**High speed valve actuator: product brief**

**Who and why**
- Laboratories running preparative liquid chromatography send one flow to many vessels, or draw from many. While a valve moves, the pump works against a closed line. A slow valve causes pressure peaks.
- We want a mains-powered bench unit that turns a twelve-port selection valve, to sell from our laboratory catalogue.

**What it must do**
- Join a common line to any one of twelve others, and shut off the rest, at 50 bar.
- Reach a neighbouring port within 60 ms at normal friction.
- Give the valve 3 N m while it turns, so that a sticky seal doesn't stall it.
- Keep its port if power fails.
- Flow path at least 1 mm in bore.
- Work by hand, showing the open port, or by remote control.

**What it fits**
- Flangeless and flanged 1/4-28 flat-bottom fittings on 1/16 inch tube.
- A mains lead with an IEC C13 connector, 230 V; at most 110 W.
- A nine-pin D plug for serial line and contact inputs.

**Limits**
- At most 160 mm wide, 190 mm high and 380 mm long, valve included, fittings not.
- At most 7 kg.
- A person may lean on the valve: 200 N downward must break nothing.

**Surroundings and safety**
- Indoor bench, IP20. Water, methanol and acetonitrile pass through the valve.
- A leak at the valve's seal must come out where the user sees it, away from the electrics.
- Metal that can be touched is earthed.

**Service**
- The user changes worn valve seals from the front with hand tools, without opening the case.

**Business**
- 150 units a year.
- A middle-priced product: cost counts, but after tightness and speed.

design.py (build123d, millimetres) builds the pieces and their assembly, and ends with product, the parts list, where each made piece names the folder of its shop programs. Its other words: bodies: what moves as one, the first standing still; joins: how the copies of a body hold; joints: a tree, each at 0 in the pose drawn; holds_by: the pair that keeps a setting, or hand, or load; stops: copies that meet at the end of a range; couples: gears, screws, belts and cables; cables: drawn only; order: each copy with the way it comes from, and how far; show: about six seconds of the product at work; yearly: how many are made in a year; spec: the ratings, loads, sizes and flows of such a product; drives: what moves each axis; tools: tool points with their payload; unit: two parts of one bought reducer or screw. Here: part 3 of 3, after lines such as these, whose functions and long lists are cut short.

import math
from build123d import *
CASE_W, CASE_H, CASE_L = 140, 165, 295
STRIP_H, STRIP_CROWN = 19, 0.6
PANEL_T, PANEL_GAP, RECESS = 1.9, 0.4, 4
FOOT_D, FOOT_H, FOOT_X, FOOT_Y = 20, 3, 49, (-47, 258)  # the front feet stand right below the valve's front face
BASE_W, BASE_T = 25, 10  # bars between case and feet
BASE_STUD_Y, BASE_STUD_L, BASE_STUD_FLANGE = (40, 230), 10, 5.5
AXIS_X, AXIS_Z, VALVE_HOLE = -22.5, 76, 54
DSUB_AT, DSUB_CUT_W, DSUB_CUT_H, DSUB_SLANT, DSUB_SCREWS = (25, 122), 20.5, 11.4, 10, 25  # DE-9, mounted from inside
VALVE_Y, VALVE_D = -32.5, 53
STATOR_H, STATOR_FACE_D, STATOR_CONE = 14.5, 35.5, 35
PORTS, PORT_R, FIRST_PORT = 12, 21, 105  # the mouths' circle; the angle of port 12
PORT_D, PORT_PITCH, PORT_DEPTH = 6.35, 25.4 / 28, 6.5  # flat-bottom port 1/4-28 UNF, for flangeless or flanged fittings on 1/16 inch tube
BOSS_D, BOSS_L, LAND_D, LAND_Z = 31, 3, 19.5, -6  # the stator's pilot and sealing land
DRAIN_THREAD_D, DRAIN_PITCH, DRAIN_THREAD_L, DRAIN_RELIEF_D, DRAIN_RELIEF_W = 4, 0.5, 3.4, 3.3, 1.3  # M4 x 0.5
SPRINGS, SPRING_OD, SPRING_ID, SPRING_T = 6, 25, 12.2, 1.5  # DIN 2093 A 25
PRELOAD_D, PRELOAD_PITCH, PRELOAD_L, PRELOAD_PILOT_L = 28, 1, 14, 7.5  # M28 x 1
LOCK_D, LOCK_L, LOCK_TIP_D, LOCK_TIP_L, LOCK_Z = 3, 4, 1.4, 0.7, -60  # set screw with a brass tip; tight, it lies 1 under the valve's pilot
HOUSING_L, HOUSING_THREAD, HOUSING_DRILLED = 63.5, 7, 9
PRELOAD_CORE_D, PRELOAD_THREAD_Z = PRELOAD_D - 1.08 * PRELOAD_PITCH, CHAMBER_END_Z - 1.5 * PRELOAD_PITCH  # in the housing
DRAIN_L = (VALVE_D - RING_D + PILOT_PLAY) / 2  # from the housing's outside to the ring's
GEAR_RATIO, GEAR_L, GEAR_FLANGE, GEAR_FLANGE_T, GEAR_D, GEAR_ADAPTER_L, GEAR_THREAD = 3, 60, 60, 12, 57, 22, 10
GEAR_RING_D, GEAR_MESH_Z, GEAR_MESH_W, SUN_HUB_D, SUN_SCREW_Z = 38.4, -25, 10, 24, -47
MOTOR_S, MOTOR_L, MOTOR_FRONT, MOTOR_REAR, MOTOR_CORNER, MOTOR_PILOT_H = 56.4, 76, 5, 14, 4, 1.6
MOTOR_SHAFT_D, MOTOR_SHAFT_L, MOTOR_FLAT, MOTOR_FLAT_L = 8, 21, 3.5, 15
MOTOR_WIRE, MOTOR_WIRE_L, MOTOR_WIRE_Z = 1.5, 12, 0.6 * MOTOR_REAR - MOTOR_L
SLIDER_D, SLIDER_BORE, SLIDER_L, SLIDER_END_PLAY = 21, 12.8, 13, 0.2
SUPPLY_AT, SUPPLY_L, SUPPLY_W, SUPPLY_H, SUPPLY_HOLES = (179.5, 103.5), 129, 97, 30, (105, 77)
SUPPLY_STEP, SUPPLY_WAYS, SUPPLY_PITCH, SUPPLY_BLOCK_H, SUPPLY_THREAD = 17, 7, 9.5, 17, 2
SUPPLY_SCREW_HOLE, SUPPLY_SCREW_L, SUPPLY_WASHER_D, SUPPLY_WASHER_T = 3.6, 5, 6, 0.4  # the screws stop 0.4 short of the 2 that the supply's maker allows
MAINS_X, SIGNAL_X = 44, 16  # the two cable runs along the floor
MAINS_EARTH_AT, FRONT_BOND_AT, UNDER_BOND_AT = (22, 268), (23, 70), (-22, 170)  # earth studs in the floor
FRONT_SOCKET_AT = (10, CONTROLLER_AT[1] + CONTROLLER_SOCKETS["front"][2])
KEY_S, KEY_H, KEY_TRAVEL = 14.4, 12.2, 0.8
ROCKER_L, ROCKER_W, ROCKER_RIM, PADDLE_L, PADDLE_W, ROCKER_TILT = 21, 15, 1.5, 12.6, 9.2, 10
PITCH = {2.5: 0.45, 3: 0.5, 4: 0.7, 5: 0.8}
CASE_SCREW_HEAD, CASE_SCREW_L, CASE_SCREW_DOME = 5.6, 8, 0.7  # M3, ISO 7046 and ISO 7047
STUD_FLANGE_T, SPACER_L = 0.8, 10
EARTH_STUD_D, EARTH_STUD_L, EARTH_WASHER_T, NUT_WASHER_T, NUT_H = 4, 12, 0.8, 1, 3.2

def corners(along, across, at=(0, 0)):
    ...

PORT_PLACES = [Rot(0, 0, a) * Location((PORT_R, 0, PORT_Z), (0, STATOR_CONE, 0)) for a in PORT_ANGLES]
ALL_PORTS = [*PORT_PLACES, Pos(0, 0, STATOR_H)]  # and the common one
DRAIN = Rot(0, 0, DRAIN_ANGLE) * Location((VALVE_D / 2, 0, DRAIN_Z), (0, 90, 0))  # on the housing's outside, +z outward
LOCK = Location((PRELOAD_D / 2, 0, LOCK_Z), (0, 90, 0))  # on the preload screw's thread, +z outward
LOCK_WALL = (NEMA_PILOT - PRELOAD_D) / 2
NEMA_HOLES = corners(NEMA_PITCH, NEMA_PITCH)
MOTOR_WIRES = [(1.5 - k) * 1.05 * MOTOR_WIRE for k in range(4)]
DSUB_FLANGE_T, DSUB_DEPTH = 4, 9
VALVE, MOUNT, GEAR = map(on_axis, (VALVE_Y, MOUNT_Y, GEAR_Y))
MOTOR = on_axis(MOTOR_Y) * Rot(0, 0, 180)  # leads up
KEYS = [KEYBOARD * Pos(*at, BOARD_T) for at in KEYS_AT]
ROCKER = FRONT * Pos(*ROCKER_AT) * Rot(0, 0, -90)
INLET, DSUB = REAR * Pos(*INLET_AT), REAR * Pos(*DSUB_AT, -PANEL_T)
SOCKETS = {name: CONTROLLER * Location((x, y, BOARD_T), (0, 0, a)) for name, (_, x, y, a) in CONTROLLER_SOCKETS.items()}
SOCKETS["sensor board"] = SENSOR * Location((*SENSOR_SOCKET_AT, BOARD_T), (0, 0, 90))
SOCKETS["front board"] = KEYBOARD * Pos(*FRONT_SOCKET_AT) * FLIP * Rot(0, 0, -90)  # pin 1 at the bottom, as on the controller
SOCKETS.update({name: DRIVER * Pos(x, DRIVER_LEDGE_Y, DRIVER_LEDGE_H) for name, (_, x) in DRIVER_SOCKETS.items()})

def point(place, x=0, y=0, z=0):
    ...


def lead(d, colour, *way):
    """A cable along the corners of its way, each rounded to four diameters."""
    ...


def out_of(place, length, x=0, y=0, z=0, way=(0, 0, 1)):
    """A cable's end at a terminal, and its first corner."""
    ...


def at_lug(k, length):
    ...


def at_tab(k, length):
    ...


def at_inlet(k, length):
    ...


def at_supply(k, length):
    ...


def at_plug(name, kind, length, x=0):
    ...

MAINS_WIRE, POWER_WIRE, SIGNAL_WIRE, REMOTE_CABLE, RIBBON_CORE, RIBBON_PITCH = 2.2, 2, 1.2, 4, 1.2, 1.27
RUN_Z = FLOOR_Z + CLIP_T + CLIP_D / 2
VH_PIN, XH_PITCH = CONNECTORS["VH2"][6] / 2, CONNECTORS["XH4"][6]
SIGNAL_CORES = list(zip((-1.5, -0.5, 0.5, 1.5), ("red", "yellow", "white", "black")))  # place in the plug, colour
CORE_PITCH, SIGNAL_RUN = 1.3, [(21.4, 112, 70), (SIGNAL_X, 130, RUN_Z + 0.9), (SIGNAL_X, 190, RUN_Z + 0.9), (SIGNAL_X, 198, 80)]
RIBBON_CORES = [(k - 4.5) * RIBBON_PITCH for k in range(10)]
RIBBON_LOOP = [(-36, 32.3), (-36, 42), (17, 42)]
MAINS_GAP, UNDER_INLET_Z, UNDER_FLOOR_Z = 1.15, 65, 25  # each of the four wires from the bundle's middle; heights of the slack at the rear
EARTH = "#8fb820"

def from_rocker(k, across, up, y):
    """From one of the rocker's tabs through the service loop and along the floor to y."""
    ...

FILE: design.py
def to_inlet(k, across, y):
    tab, corner = at_inlet(k, 15)
    return [*from_rocker(3 - k, across, -1, y), (MAINS_X + across * MAINS_GAP, y, UNDER_INLET_Z), (tab.X, y, UNDER_INLET_Z),
            (tab.X, corner.Y, UNDER_INLET_Z), corner, tab]


def to_supply(k, across, length):
    screw, corner = at_supply(k, length)
    return [*from_rocker(1 - k, across, 1, corner.Y), corner, screw]


# Supply rails
#   230 V, 1 A    inlet with its fuse, T 2.5 A, 5 x 20 -> two-pole rocker -> supply, in 0.75 mm2 with reinforced insulation; the rocker cuts everything
#   earth         inlet -> its own steel stud in the chassis; three more studs bond the supply and, by push-on tabs, both panels and both shells
#   48 V, 2.3 A   supply -> controller J1 (three ways), fuse F1 -> relay K1 -> precharge resistor R12 -> J2 (two ways) -> driver, in 1 mm2.
#                 K1 closes on 48 V / 33 ohm = 1.5 A; once the driver's capacitor is full, transistor Q2 bridges R12 and the driver is enabled.
#                 On the motor key or a missed port the driver is disabled, Q2 opens, then K1 drops
#   5 V, 0.5 A    controller's converter U1 -> logic, front board, light barriers and the driver's inputs
# Loads and sensors
#   motor, 2.8 A a phase    chopper driver of 3.5 A, four leads and a plug; step, direction and enable come from J3 (five ways) by four cores
#   two light barriers      sensor board -> four cores -> J4 (four ways); a count of microsteps, stored at the test, leads from a notch's edge to its port
#   keys, lamps, digits     front board -> ten-way ribbon, pin 1 to pin 1 -> J5
#   remote socket           serial line and three contact inputs -> six-core cable -> J6
# The leads have slack to plug them in with the front panel 80 ahead of its place, the rear panel 40 behind, or a shell beside the unit;
#   wherever that slack comes to lie, the disc guard stands between it and what turns
# The supply gets its five leads on the bench, in fork terminals; those of inlet and rocker end in insulated receptacles; neither is drawn
# The remote cable's six cores aren't drawn apart, and the ribbon really leaves its plugs sideways
# The firmware isn't part of this design
CABLES = [
    lead(MAINS_WIRE, "brown", *to_inlet(0, 1, 266)),
    lead(MAINS_WIRE, "blue", *to_inlet(1, -1, 269)),
    lead(MAINS_WIRE, "brown", *to_supply(0, 1, 22)),
    lead(MAINS_WIRE, "blue", *to_supply(1, -1, 19)),
    lead(MAINS_WIRE, EARTH, *at_inlet(2, 37), *at_lug(0, 34)[::-1]),
    lead(MAINS_WIRE, EARTH, *at_lug(2, 17.8), *at_supply(2, 8)[::-1]),
    lead(MAINS_WIRE, EARTH, *at_lug(1, 16), (FRONT_BOND_AT[0], 38, 70), (15, 76, 70), (15, 76, 44), *at_tab(0, 10)[::-1]),
    lead(MAINS_WIRE, EARTH, *at_lug(5, 64), (-4, 250, UNDER_FLOOR_Z), (-4, 205, UNDER_FLOOR_Z), (14, 205, UNDER_FLOOR_Z), *at_tab(1, 10)[::-1]),
    lead(MAINS_WIRE, EARTH, *at_lug(3, 100), (40, 150, 169), *at_tab(2, 76)[::-1]),
    lead(MAINS_WIRE, EARTH, *at_lug(4, 55), *at_tab(3, 127)[::-1]),
    *[lead(POWER_WIRE, colour, *at_supply(k, 10), (x, 249, z), (x, 225, z), *at_plug("supply", "VH3", reach, pin)[::-1])
      for colour, k, x, z, pin, reach in (("red", 5, 19, 105, -2 * VH_PIN, 13.2), ("black", 3, 22, 108, 2 * VH_PIN, 10.2))],
    *[lead(POWER_WIRE, colour, *at_plug("motor", "VH2", reach, pin), (SIGNAL_X + side, 96, 70), (SIGNAL_X + side, 110, RUN_Z - 1.5),
           (SIGNAL_X + side, y, RUN_Z - 1.5), (SIGNAL_X + side, y, at_plug("driver supply", "VH2", rise)[1].Z), *at_plug("driver supply", "VH2", rise, pin)[::-1])
      for colour, pin, reach, side, y, rise in (("red", -VH_PIN, 17.5, -1.2, 206, 12), ("black", VH_PIN, 14.5, 1.2, 209, 10))],
    *[lead(SIGNAL_WIRE, colour, *at_plug("driver", "XH5", 17.5 - n * CORE_PITCH, (n - 0.5) * XH_PITCH),
           *[(x + n * CORE_PITCH, y, z) for x, y, z in SIGNAL_RUN], *at_plug("driver signal", "XH4", 28, n * XH_PITCH)[::-1])
      for n, colour in SIGNAL_CORES],
    *[lead(MOTOR_WIRE, colour, *out_of(MOTOR, 10, x, -MOTOR_S / 2 - MOTOR_WIRE_L, MOTOR_WIRE_Z, (0, -1, 0)),
           *at_plug("driver motor", "VH4", 66, (k - 1.5) * 2 * VH_PIN)[::-1])
      for k, (x, colour) in enumerate(zip(MOTOR_WIRES, ("black", "white", "red", "blue")))],
    *[lead(SIGNAL_WIRE, colour, *at_plug("sensor board", "XH4", 16, n * XH_PITCH), (18, point(SOCKETS["sensor"], n * XH_PITCH).Y, 132),
           *at_plug("sensor", "XH4", 21, n * XH_PITCH)[::-1])
      for n, colour in SIGNAL_CORES],
    *[lead(RIBBON_CORE, "red" if n == RIBBON_CORES[0] else "light grey", *at_plug("front board", "IDC10", 5, n),
           *[(x, y, FRONT_SOCKET_AT[1] + n) for x, y in RIBBON_LOOP], *at_plug("front", "IDC10", 8, n)[::-1]) for n in RIBBON_CORES],
    lead(REMOTE_CABLE, "grey", *at_plug("remote", "XH6", 24), (15, 200, 158), (-DSUB_AT[0], 254, 158), *out_of(DSUB, 22, z=-DSUB_DEPTH, way=(0, 0, -1))[::-1]),
]


# ======================================================================== product

def copies(name, *numbers):
    return [f"{name}-{n}" for n in numbers]


def series(name, last, first=1):
    return copies(name, *range(first, last + 1))


def joined(names, to, how):
    return [[name, to, how] for name in names]


def put(names, way=None, travel=30):
    names = [names] if isinstance(names, str) else names
    return {"put": names, "from": way, "travel": travel} if way else {"put": names}


def made(folder, material, finish, *threads):
    return {"folder": folder, "material": material, "finish": finish, **({"threads": list(threads)} if threads else {})}


def standard(name, finish="stainless steel"):
    return {"bought": name, "finish": finish}


def unit(name, material, finish, grams, threads=(), **more):
    return {"bought": name, "material": material, "finish": finish, "grams": grams, **({"threads": list(threads)} if threads else {}), **more}


def thread(d, start, end, male=False, pitch=None):
    return {"male": male, "d": d, "pitch": pitch or PITCH[d], "from": list(start), "to": list(end)}


MOTOR_UNIT = "NEMA stepper motor 23, 56 x 76, D shaft 8, 1.9 N m"
GEAR_UNIT = "planetary gearbox NEMA 23, 3:1, 12 N m, backlash 15 arcmin"
BEARING_UNIT = "stainless ball bearing 6804 ZZ, 20 x 32 x 7"
THRUST_UNIT = "stainless thrust ball bearing 51101, 12 x 26 x 9"
SUPPLY_UNIT = "enclosed power supply 48 V 110 W, 2.3 A, 129 x 97 x 30"
KEY_UNIT = "key switch for boards with LED lamps, 24 V 50 mA"
ROCKER_UNIT = "lit rocker switch 21 x 15, cut-out 19.2 x 13, 2-pole, 6 A, 230 V"
CASE_THREAD = [thread(3, (0, 0, 1.5 - CASE_SCREW_HEAD / 2), (0, 0, -CASE_SCREW_L), True)]
FORE, AFT, LEFT, RIGHT, ABOVE, BELOW = [0, -1, 0], [0, 1, 0], [-1, 0, 0], [1, 0, 0], [0, 0, 1], [0, 0, -1]
AXIS = {"at": [AXIS_X, 0, AXIS_Z], "axis": AFT}  # positive is clockwise from the front, the way the ports count
KEY_NAMES = ["motor key", "zero key", "right key", "left key"]
KEY_HOUSINGS = series("Two-lamp key", 2) + series("One-lamp key", 2)
KEY_LAMPS = [copies("Green lamp", 1, 2), ["Red lamp-1", "Green lamp-3"], ["Red lamp-2"], ["Red lamp-3"]]
CONTROLLER_HEADERS = [f"{kind} header-1" for kind in ("Input", "Power", "Step", "Signal", "Ribbon", "Remote")]  # J1 to J6
PORT_SEATS = series("Port seat", len(ALL_PORTS))
STEP = 360 / PORTS

product = {
    "name": "High speed valve actuator",
    "yearly": 150,
    "pieces": {
        "Shell": made("shell", "aluminium 5052-H32", "#35a0aa paint"),
        "Side rail": made("side_rail", "aluminium 6063-T6", "#17171a anodised"),
        "Front panel": made("front_panel", "aluminium 5052-H32", "#bdbab6 paint"),
        "Rear panel": made("rear_panel", "aluminium 5052-H32", "#bdbab6 paint"),
        "Window": made("window", "acrylic", "#0d3a26 clear"),  # a green filter before green digits
        "Chassis": made("chassis", "aluminium 5052-H32", "aluminium"),
        "Base bar": made("base_bar", "aluminium 6061-T6", "aluminium"),
        "Valve housing": made("valve_housing", "aluminium 6061-T6", "matt anodised aluminium",
                              thread(PRELOAD_D, (0, 0, -HOUSING_L), (0, 0, PRELOAD_THREAD_Z), False, PRELOAD_PITCH),
                              thread(LOCK_D, point(LOCK), point(LOCK, z=LOCK_WALL))),
        "Stator": made("stator", "stainless steel 316", "stainless steel"),
        "Port seat": made("port_seat", "PPS-GF40", "#98948c plastic"),
        "Spacer ring": made("spacer_ring", "stainless steel 316", "stainless steel",
                            thread(DRAIN_THREAD_D, point(DRAIN, z=-DRAIN_L), point(DRAIN, z=(BOSS_D - VALVE_D) / 2), False, DRAIN_PITCH)),
        "Drain tube": made("drain_tube", "stainless steel 316", "stainless steel",
                           thread(DRAIN_THREAD_D, (0, 0, -DRAIN_L - DRAIN_RELIEF_W), (0, 0, -DRAIN_L - DRAIN_THREAD_L), True, DRAIN_PITCH)),

        "Rotor": made("rotor", "PTFE", "#3a3632 plastic"),  # PTFE with 25 % carbon, never the plain grade, which would flow at 7 MPa
        "Preload screw": made("preload_screw", "stainless steel 303", "stainless steel",
                              thread(PRELOAD_D, (0, 0, -PRELOAD_PILOT_L), (0, 0, -PRELOAD_L), True, PRELOAD_PITCH)),
        "Stem": made("stem", "stainless steel 316", "stainless steel"),
        "Drive mount": made("drive_mount", "aluminium 6061-T6", "aluminium"),
        "Coupling": made("coupling", "stainless steel 303", "stainless steel"),
        "Coupling slider": made("coupling_slider", "phosphor bronze", "bronze"),
        "Disc guard": made("disc_guard", "aluminium 5052-H32", "aluminium"),
        "Code disc": made("code_disc", "stainless steel 304", "stainless steel"),
        "Controller board": made("controller_board", "FR4", "green plastic"),
        "Front board": made("front_board", "FR4", "green plastic"),
        "Sensor board": made("sensor_board", "FR4", "green plastic"),

        "Motor caps": unit(MOTOR_UNIT, "die-cast aluminium", "aluminium", 105.8),
        "Motor stator": unit(MOTOR_UNIT, "laminated steel", "black paint", 934.8),
        "Motor shaft": unit(MOTOR_UNIT, "stainless steel 303", "ground steel", 9.4),
        "Motor leads": unit(MOTOR_UNIT, "copper wire in pvc", "red plastic", 0.4),
        "Gearhead housing": unit(GEAR_UNIT, "aluminium with a steel ring gear", "aluminium", 560,
                                 [thread(5, (*at, z), (*at, z + way * GEAR_THREAD)) for at in NEMA_HOLES for z, way in ((0, -1), (-GEAR_L, 1))]),
        "Gearhead carrier": unit(GEAR_UNIT, "alloy steel 42CrMo4", "ground steel", 125),
        "Gearhead sun": unit(GEAR_UNIT, "case-hardened steel", "ground steel", 90,
                             [thread(4, (0, SUN_HUB_D / 2, SUN_SCREW_Z), (0, MOTOR_SHAFT_D / 2, SUN_SCREW_Z))]),
        "Shaft key": unit("parallel key DIN6885 A 4 x 4 x 16, steel C45", "steel C45", "bright steel", 1.9),
        "Bearing inner ring": unit(BEARING_UNIT, "stainless steel 440C", "ground steel", 7),
        "Bearing outer ring": unit(BEARING_UNIT, "stainless steel 440C", "ground steel", 11),
        "Thrust shaft washer": unit(THRUST_UNIT, "stainless steel 440C", "ground steel", 13.9),
        "Thrust housing washer": unit(THRUST_UNIT, "stainless steel 440C", "ground steel", 8.1),
        "Disc spring": unit("disc spring 25 x 12.2 x 1.5, free height 2.05, fitted at 2000 N", "stainless spring steel 17-7 PH", "stainless steel", 4.4),
        "Spring washer": unit("hardened thrust washer 12 x 26 x 1", "stainless steel 420", "ground steel", 3.3),
        "Bush": unit("sintered bronze bush 12 x 16 x 12", "sintered bronze SINT-A50, oil-soaked", "bronze", 7),
        "Stem seal": unit("rotary shaft seal 28 x 35 x 4, FKM", "rubber FKM", "brown rubber", 1.9),

        "Power supply": unit(SUPPLY_UNIT, "aluminium", "aluminium", 340, [thread(3, (*at, 0), (*at, SUPPLY_THREAD)) for at in corners(*SUPPLY_HOLES)]),
        "Terminal cover": unit(SUPPLY_UNIT, "pc", "clear", 2),
        "Stepper driver": unit("stepper driver module for 48 V, 3.5 A, step and direction, with JST headers", "aluminium", "black paint", 100),  # it bears 80 V, so braking does no harm
        "Mains inlet": unit("IEC appliance inlet C14, 10 A, with fuse, screwed, 4.8 mm tabs", "pa6", "black plastic", 18),
        "Remote socket": unit("D-sub socket DE-9 with M3 inserts", "tinned steel", "zinc steel", 8,
                              [thread(3, (side * DSUB_SCREWS / 2, 0, 0), (side * DSUB_SCREWS / 2, 0, -DSUB_FLANGE_T)) for side in (-1, 1)]),
        "Rocker housing": unit(ROCKER_UNIT, "pa66", "black plastic", 3.6),
        "Rocker paddle": unit(ROCKER_UNIT, "pc", "#00a06a plastic", 0.6),
        "Two-lamp key": unit(KEY_UNIT, "pa66", "black plastic", 1.8),
        "One-lamp key": unit(KEY_UNIT, "pa66", "black plastic", 1.8),
        "Key cap": unit(KEY_UNIT, "abs", "#c4c4c4 plastic", 0.6),
        "Green lamp": unit(KEY_UNIT, "pc", "#175236 plastic", 0.1),
        "Red lamp": unit(KEY_UNIT, "pc", "#6a1418 plastic", 0.1),
        "Digit": unit("seven-segment LED digit, green, common cathode, 10 mA a segment", "epoxy", "dark grey plastic", 2),
        "Light barrier": unit("slotted optical sensor ITR9608-F, 5 V 20 mA", "pc", "black plastic", 0.7),
        "Input header": unit("JST VH header, 3 ways, 10 A", "pa66", "white plastic", 1),
        "Input plug": unit("JST VH plug, 3 ways, 10 A", "pa66", "white plastic", 1.1),
        "Power header": unit("JST VH header, 2 ways, 10 A", "pa66", "white plastic", 0.7),
        "Power plug": unit("JST VH plug, 2 ways, 10 A", "pa66", "white plastic", 0.8),
        "Motor plug": unit("JST VH plug, 4 ways, 10 A", "pa66", "white plastic", 1.5),
        "Step header": unit("JST XH header, 5 ways, 3 A", "pa66", "white plastic", 0.5),
        "Step plug": unit("JST XH plug, 5 ways, 3 A", "pa66", "white plastic", 0.5),
        "Signal header": unit("JST XH header, 4 ways, 3 A", "pa66", "white plastic", 0.4),
        "Signal plug": unit("JST XH plug, 4 ways, 3 A", "pa66", "white plastic", 0.4),
        "Remote header": unit("JST XH header, 6 ways, 3 A", "pa66", "white plastic", 0.6),
        "Remote plug": unit("JST XH plug, 6 ways, 3 A", "pa66", "white plastic", 0.6),
        "Ribbon header": unit("IDC box header, 10 ways, 1 A", "pbt", "black plastic", 1.5),
        "Ribbon plug": unit("IDC plug, 10 ways, 1 A", "pbt", "grey plastic", 1.7),
        "Earth lug": unit("insulated ring terminal M4 for 1 mm2", "copper, tinned", "tin", 0.6),
        "Earth tab": unit("earthing weld tab 6.3 x 0.8, cranked, aluminium", "aluminium 5052-H32", "aluminium", 0.3),
        "Earth receptacle": unit("insulated push-on receptacle 6.3 with a latch, for 1 mm2", "brass, tinned", "tin", 0.9),
        "Cable clip": unit("nylon P-clip 6 mm, 10 wide, M4, black", "pa6", "black plastic", 0.7),

        "Shell screw": unit("countersunk screw ISO 7046 M3 x 8, cross recess, A2", "stainless steel 304", "stainless steel", 0.5, CASE_THREAD),
        "Panel screw": unit("raised countersunk screw ISO 7047 M3 x 8, cross recess, A2", "stainless steel 304", "stainless steel", 0.6, CASE_THREAD),
        "Jack screw": unit("hexagon jack screw M3 x 6 for a D-sub socket", "brass", "nickel", 1, [thread(3, (0, 0, 0), (0, 0, -6), True)]),
        "Supply screw": unit("pan head screw M3 x 5 with a captive toothed lock washer, cross recess, A2", "stainless steel 304", "stainless steel", 0.7,
                             [thread(3, (0, 0, 0), (0, 0, SUPPLY_WASHER_T - SUPPLY_SCREW_L), True)]),  # tightened to 0.3 N m, half of what would strip it
        "Lock screw": unit("set screw with brass tip M3 x 4, socket 1.5", "steel, 45H", "black steel", 0.14, [thread(3, (0, 0, LOCK_TIP_L), (0, 0, LOCK_L), True)]),
        "Board stud": unit("weld stud M3 x 6, ISO 13918 PT, aluminium", "aluminium 5052-H32", "aluminium", 0.1, [thread(3, (0, 0, STUD_FLANGE_T), (0, 0, 6), True)]),
        "Base stud": unit("weld stud M4 x 10, ISO 13918 PT, aluminium", "aluminium 5052-H32", "aluminium", 0.4,
                          [thread(4, (0, 0, STUD_FLANGE_T), (0, 0, BASE_STUD_L), True)]),
        "Earth washer": unit("toothed lock washer M4, DIN 6798 A, zinc plated", "spring steel", "zinc steel", 0.2),
        "Earth nut": unit("hexagon nut M4 with a captive conical spring washer, class 8, zinc plated", "steel, class 8", "zinc steel", 1.2,
                          [thread(4, (0, 0, 0), (0, 0, NUT_WASHER_T + NUT_H))]),
        "Board spacer": unit("hexagon standoff M3 x 10, female-female, 5.5 across flats, brass", "brass", "brass", 1.8, [thread(3, (0, 0, 0), (0, 0, SPACER_L))]),
        "Stator screw": standard("ISO4762 M2.5x12"),
        "Valve screw": standard("ISO4762 M4x16"),
        "Clip screw": standard("ISO4762 M4x8"),
        "Mount screw": standard("ISO4762 M5x12"),
        "Motor screw": standard("ISO4762 M5x12"),
        "Gearhead screw": standard("ISO4762 M5x16"),
        "Rail screw": standard("ISO10642 M4x14"),
        "Inlet screw": standard("ISO10642 M3x8"),
        "Front board screw": standard("ISO7045 M3x5"),
        "Sensor screw": standard("ISO7045 M3x6"),
        "Disc screw": standard("ISO7045 M3x6"),
        "Controller screw": standard("ISO4762 M3x6"),  # a hexagon key reaches these past the drive, and the driver's under the inlet
        "Guard screw": standard("ISO4762 M3x6"),
        "Driver screw": standard("ISO4762 M3x8"),
        "Set screw": standard("ISO4026 M4x8"),
        "Stator dowel": standard("ISO2338 3x8"),
        "Flange dowel": standard("ISO2338 4x12"),
        "Cross pin": standard("ISO2338 4x20"),
        "Clinch nut M3": standard("CLINCH M3", "zinc steel"),
        "Clinch nut M4": standard("CLINCH M4", "zinc steel"),
        "Earth stud": standard("STUD M4x12", "zinc steel"),
        "Standoff": standard("STANDOFF M3x10", "zinc steel"),
        "Foot": standard("FOOT 20x3", "black rubber"),
    },
    # The thrust bearing's balls and cage, drawn with its shaft washer, turn at half its speed, and the planets spin on their carrier
    "bodies": {
        "frame": ["Chassis-1"],
        "valve rotor": ["Stem-1", "Rotor-1", "Cross pin-1", "Bearing inner ring-1", "Thrust shaft washer-1",
                        "Coupling slider-1", "Coupling-1", "Set screw-1", "Code disc-1", *series("Disc screw", 3), "Gearhead carrier-1", "Shaft key-1"],
        "motor rotor": ["Motor shaft-1", "Gearhead sun-1", "Set screw-2"],
        "rocker": ["Rocker paddle-1"],
        **{name: [cap] for name, cap in zip(KEY_NAMES, series("Key cap", 4))},
    },
    "joins": [
        *joined([*series("Clinch nut M4", 7), *series("Clinch nut M3", 4), *series("Standoff", 6), *series("Earth stud", 4)], "Chassis-1", "press"),
        *joined(series("Clinch nut M3", 6, 5), "Rear panel-1", "press"),
        *[[tab, sheet, "weld"] for tab, sheet in zip(series("Earth tab", 4), ["Front panel-1", "Rear panel-1", "Shell-1", "Shell-2"])],  # by capacitor discharge
        *joined(series("Board stud", 5), "Front panel-1", "weld"),
        *joined(series("Base stud", 4), "Shell-2", "weld"),
        *joined(series("Foot", 2), "Base bar-1", "glue"), *joined(series("Foot", 4, 3), "Base bar-2", "glue"),  # self-adhesive
        ["Window-1", "Front panel-1", "glue"],
        ["Rocker housing-1", "Front panel-1", "snap"],
        *joined(["Cross pin-1", "Bearing inner ring-1", "Thrust shaft washer-1"], "Stem-1", "press"),
        *joined(series("Stator dowel", 2), "Valve housing-1", "press"),
        ["Bush-1", "Preload screw-1", "press"], ["Flange dowel-1", "Drive mount-1", "press"],
        ["Stem seal-1", "Spacer ring-1", "press"], *joined(PORT_SEATS, "Stator-1", "press"),
        # Thread locker, which a key undoes; the screws of valve flange, gearhead, motor, mount, guard, supply and rails get it too
        *joined(["Set screw-1", *series("Disc screw", 3)], "Coupling-1", "glue"), ["Set screw-2", "Gearhead sun-1", "glue"],
        *joined(CONTROLLER_HEADERS, "Controller board-1", "solder"),
        *joined([*series("Light barrier", 2), "Signal header-2"], "Sensor board-1", "solder"),
        *joined([*KEY_HOUSINGS, *series("Digit", 2), "Ribbon header-2"], "Front board-1", "solder"),
        # The plugs come out by hand: a latch holds the power plugs, the contacts' friction the others
        *[[header.replace("header", "plug"), header, "press"] for header in [*CONTROLLER_HEADERS, "Signal header-2", "Ribbon header-2"]],
        *joined(["Motor plug-1", "Power plug-2", "Signal plug-3"], "Stepper driver-1", "press"),
        *[[receptacle, tab, "press"] for receptacle, tab in zip(series("Earth receptacle", 4), series("Earth tab", 4))],
    ],
    "joints": [
        {"name": "valve", "type": "hinge", "on": "frame", "moves": "valve rotor", **AXIS},
        {"name": "motor", "type": "hinge", "on": "frame", "moves": "motor rotor", **AXIS},
        {"name": "mains", "type": "hinge", "on": "frame", "moves": "rocker", "at": list(point(ROCKER, z=ROCKER_RIM / 2)), "axis": RIGHT,
         "range": [0, 2 * ROCKER_TILT], "holds_by": ["Rocker paddle-1", "Rocker housing-1"]},  # by the switch's own over-centre spring
        # A finger holds a key down, and the key's own spring brings it back
        *[{"name": name, "type": "slide", "on": "frame", "moves": name, "at": list(point(key, z=KEY_H)), "axis": AFT, "range": [0, KEY_TRAVEL],
           "holds_by": "hand"} for name, key in zip(KEY_NAMES, KEYS)],
    ],
    "stops": [{"joint": name, "at": at, "between": [cap, housing]}
              for name, cap, housing in zip(KEY_NAMES, series("Key cap", 4), KEY_HOUSINGS) for at in (0, KEY_TRAVEL)],
    "couples": [{"follows": "motor", "drive": "valve", "ratio": GEAR_RATIO, "between": ["Gearhead sun-1", "Gearhead carrier-1"], "unit": True}],
    # 1.9 N m held and about 1.1 N m at 360 rpm on 48 V, through 3:1 at 95 %; the valve's friction takes 1.3 to 2 N m and holds it when off
    "drives": [{"joint": "valve", "by": ["Motor stator-1", "Motor shaft-1"], "rated": 3, "peak": 5.4, "speed": 720, "brake": False}],
    "tools": [{"on": "Rotor-1", "at": list(point(VALVE, z=LAND_Z)), "payload_kg": 0}],
    "cables": CABLES,
    "order": [
        {"group": "stem", "steps": [
            put("Stem-1"), put(["Bearing inner ring-1", "Bearing outer ring-1"], AFT, 60),
            put(["Thrust shaft washer-1", "Thrust housing washer-1"], AFT, 55),
            *[put(name, AFT, 45) for name in [*series("Disc spring", SPRINGS), "Spring washer-1"]]]},
        {"group": "adjuster", "steps": [put("Preload screw-1"), put("Bush-1", FORE, 15)]},
        {"group": "ring", "steps": [put("Spacer ring-1"), put("Stem seal-1", AFT, 10)]},
        {"group": "stator", "steps": [put("Stator-1"), *[put(seat, list((VALVE * port).z_axis.direction), 15) for seat, port in zip(PORT_SEATS, ALL_PORTS)]]},
        # The preload screw stays slack until the lapped stator is down; then it is set, the valve is leak-tested, and the lock screw is tightened
        {"group": "valve", "steps": [
            put("Valve housing-1"), put(series("Stator dowel", 2), FORE, 10), put("@stem", FORE, 80), put("@adjuster", AFT, 30),
            put("Cross pin-1", ABOVE, 45), put("@ring", FORE, 25), put("Drain tube-1", list((VALVE * DRAIN).z_axis.direction), 15),
            put("Rotor-1", FORE, 20), put("@stator", FORE, 15), put(series("Stator screw", PORTS), FORE, 25), put("Lock screw-1", RIGHT, 20)]},
        {"group": "gear motor", "steps": [
            put(["Gearhead housing-1", "Gearhead carrier-1", "Gearhead sun-1"]),
            put(["Motor caps-1", "Motor stator-1", "Motor shaft-1", "Motor leads-1"], AFT), put(series("Motor screw", 4), AFT, 90),
            put("Set screw-2", ABOVE), put("Shaft key-1", ABOVE), put("Coupling-1", FORE), put("Set screw-1", ABOVE)]},
        {"group": "sensor", "steps": [put("Sensor board-1"), put(series("Light barrier", 2), BELOW, 10), put("Signal header-2", ABOVE, 10)]},
        {"group": "drive", "steps": [
            put("Drive mount-1"), put("Flange dowel-1", FORE, 15), put("@gear motor", AFT, 45), put(series("Gearhead screw", 4), FORE, 70),
            put("Coupling slider-1", FORE, 45), {"put": ["Code disc-1"], "path": [[0, -SLIDER_L - 3, 0], [0, 0, 65]]}, put(series("Disc screw", 3), FORE, 45),
            put("@sensor", ABOVE), put(series("Sensor screw", 2), ABOVE, 15), put("@valve", FORE, 35), put(series("Valve screw", 4), FORE, 75),
            put("Disc guard-1", ABOVE, 75), put(series("Guard screw", 2), RIGHT, 15)]},
        {"group": "controller", "steps": [put("Controller board-1"), put(CONTROLLER_HEADERS, LEFT, 10)]},
        {"group": "keyboard", "steps": [
            put("Front board-1"), put("Digit-1", FORE, 10), put("Digit-2", FORE, 10), put("Ribbon header-2", AFT, 10),
            *[put([housing, cap, *lamps], FORE, 15) for housing, cap, lamps in zip(KEY_HOUSINGS, series("Key cap", 4), KEY_LAMPS)]]},
        put("Chassis-1"),
        put(series("Clinch nut M4", 2), LEFT, 10), put(series("Clinch nut M4", 4, 3), RIGHT, 10),
        put([*series("Clinch nut M4", 7, 5), *series("Clinch nut M3", 4), *series("Earth stud", 2)], BELOW, 15),
        put([*series("Standoff", 6), "Earth stud-3"], RIGHT, 15), put("Earth stud-4", ABOVE, 15),
        *[put(series(name, 2), ABOVE, 15) for name in ("Earth washer", "Earth lug", "Earth nut")],
        *[put(name, BELOW, 15) for name in ("Earth washer-4", "Earth lug-5", "Earth lug-6", "Earth nut-4")],
        put(series("Cable clip", 3), ABOVE, 15), put(series("Clip screw", 3), ABOVE, 15),
        put("Stepper driver-1", ABOVE, 60), put(series("Driver screw", 4), ABOVE),
        put(["Power supply-1", "Terminal cover-1"], ABOVE, 120), put(series("Supply screw", 4), RIGHT, 10),
        *[put(name, LEFT, 15) for name in ("Earth washer-3", "Earth lug-3", "Earth lug-4", "Earth nut-3")],
        put("@controller", LEFT, 20), put(series("Controller screw", 4), LEFT, 15),
        put(["Input plug-1", "Power plug-1", "Step plug-1", "Signal plug-1"], LEFT, 15), put(["Power plug-2", "Signal plug-3"], ABOVE, 15),
        put("@drive", ABOVE, 140), put(series("Mount screw", 4), BELOW, 20), put(["Signal plug-2", "Motor plug-1"], ABOVE, 15),
        put("Side rail-1", RIGHT, 15), put(series("Rail screw", 2), RIGHT, 20), put("Side rail-2", LEFT, 15), put(series("Rail screw", 4, 3), LEFT, 20),
        # Each panel and shell takes its leads last, standing beside the chassis, and then goes home
        {"group": "rear", "steps": [
            put("Rear panel-1"), put([*series("Clinch nut M3", 6, 5), "Earth tab-2"], FORE, 10),
            put("Mains inlet-1", AFT, 40), put(series("Inlet screw", 2), AFT, 15), put("Remote socket-1", FORE, 15), put(series("Jack screw", 2), AFT, 15),
            put("Earth receptacle-2", LEFT, 15)]},
        put("@rear", AFT, 40), put(series("Panel screw", 8, 5), AFT, 15), put("Remote plug-1", LEFT, 15),
        {"group": "front", "steps": [
            put("Front panel-1"), put([*series("Board stud", 5), "Earth tab-1"], AFT, 10), put("Window-1", AFT, 10),
            put(series("Board spacer", 5), AFT, 15), put("@keyboard", AFT, 20), put(series("Front board screw", 5), AFT, 15),
            put("Ribbon plug-2", AFT, 15), put(["Rocker housing-1", "Rocker paddle-1"], FORE), put("Earth receptacle-1", BELOW, 15)]},
        put("@front", FORE, 80), put(series("Panel screw", 4), FORE, 15), put("Ribbon plug-1", LEFT, 15),
        {"group": "lower shell", "steps": [
            put("Shell-2"), put("Earth tab-4", ABOVE, 15), put(series("Base stud", 4), BELOW, 15), put(series("Base bar", 2), BELOW, 20),
            put(series("Earth nut", 8, 5), BELOW, 15), put(series("Foot", 4), BELOW, 10), put("Earth receptacle-4", FORE, 15)]},
        put("@lower shell", BELOW, 80), put(series("Shell screw", 6, 5), RIGHT, 15), put(series("Shell screw", 8, 7), LEFT, 15),
        {"group": "upper shell", "steps": [put("Shell-1"), put("Earth tab-3", BELOW, 15), put("Earth receptacle-3", FORE, 15)]},
        put("@upper shell", ABOVE, 80), put(series("Shell screw", 2), LEFT, 15), put(series("Shell screw", 4, 3), RIGHT, 15),
    ],
    "show": [
        {"move": {"mains": 2 * ROCKER_TILT}, "seconds": 0.5}, {"light": True, "seconds": 0.2},
        {"move": {"motor key": KEY_TRAVEL}, "seconds": 0.2}, {"move": {"motor key": 0}, "seconds": 0.2},
        {"move": {"zero key": KEY_TRAVEL}, "seconds": 0.2}, {"move": {"zero key": 0, "valve": 360}, "seconds": 1.2, "steady": True},
        *[step for k in (1, 2, 3) for step in ({"move": {"right key": KEY_TRAVEL}, "seconds": 0.3},
                                               {"move": {"right key": 0, "valve": 360 + k * STEP}, "seconds": 0.4})],
        {"move": {"left key": KEY_TRAVEL}, "seconds": 0.3}, {"move": {"left key": 0, "valve": 360 + 2 * STEP}, "seconds": 0.4},
        {"move": {"valve": 180 + 2 * STEP}, "seconds": 0.8},
    ],
    "spec": {
        "size": [CASE_W + 2 * STRIP_CROWN, CASE_L - RECESS - FOOT_Y[0] + BASE_W / 2, CASE_H + BASE_T + FOOT_H],
        "grams": 5900,
        "volts": 230, "watts": 110, "ip": 20,  # the supply's full output; at rest the unit takes about 15 W
        "loads": [{"joint": "valve", "newton_metres": 3}, {"in": "Stator-1", "bar": 50}, {"on": "Stator-1", "newtons": 200, "way": BELOW}],
        "flows": [{"of": "water", "bar": 50, "in": list(point(VALVE, z=STATOR_H - PORT_DEPTH / 2)), "out": list(point(VALVE * PORT_PLACES[0], z=-PORT_DEPTH / 2)),
                   "open": {"valve": 0}, "shut": {"valve": STEP / 2}, "bore": 1}],
    },
}
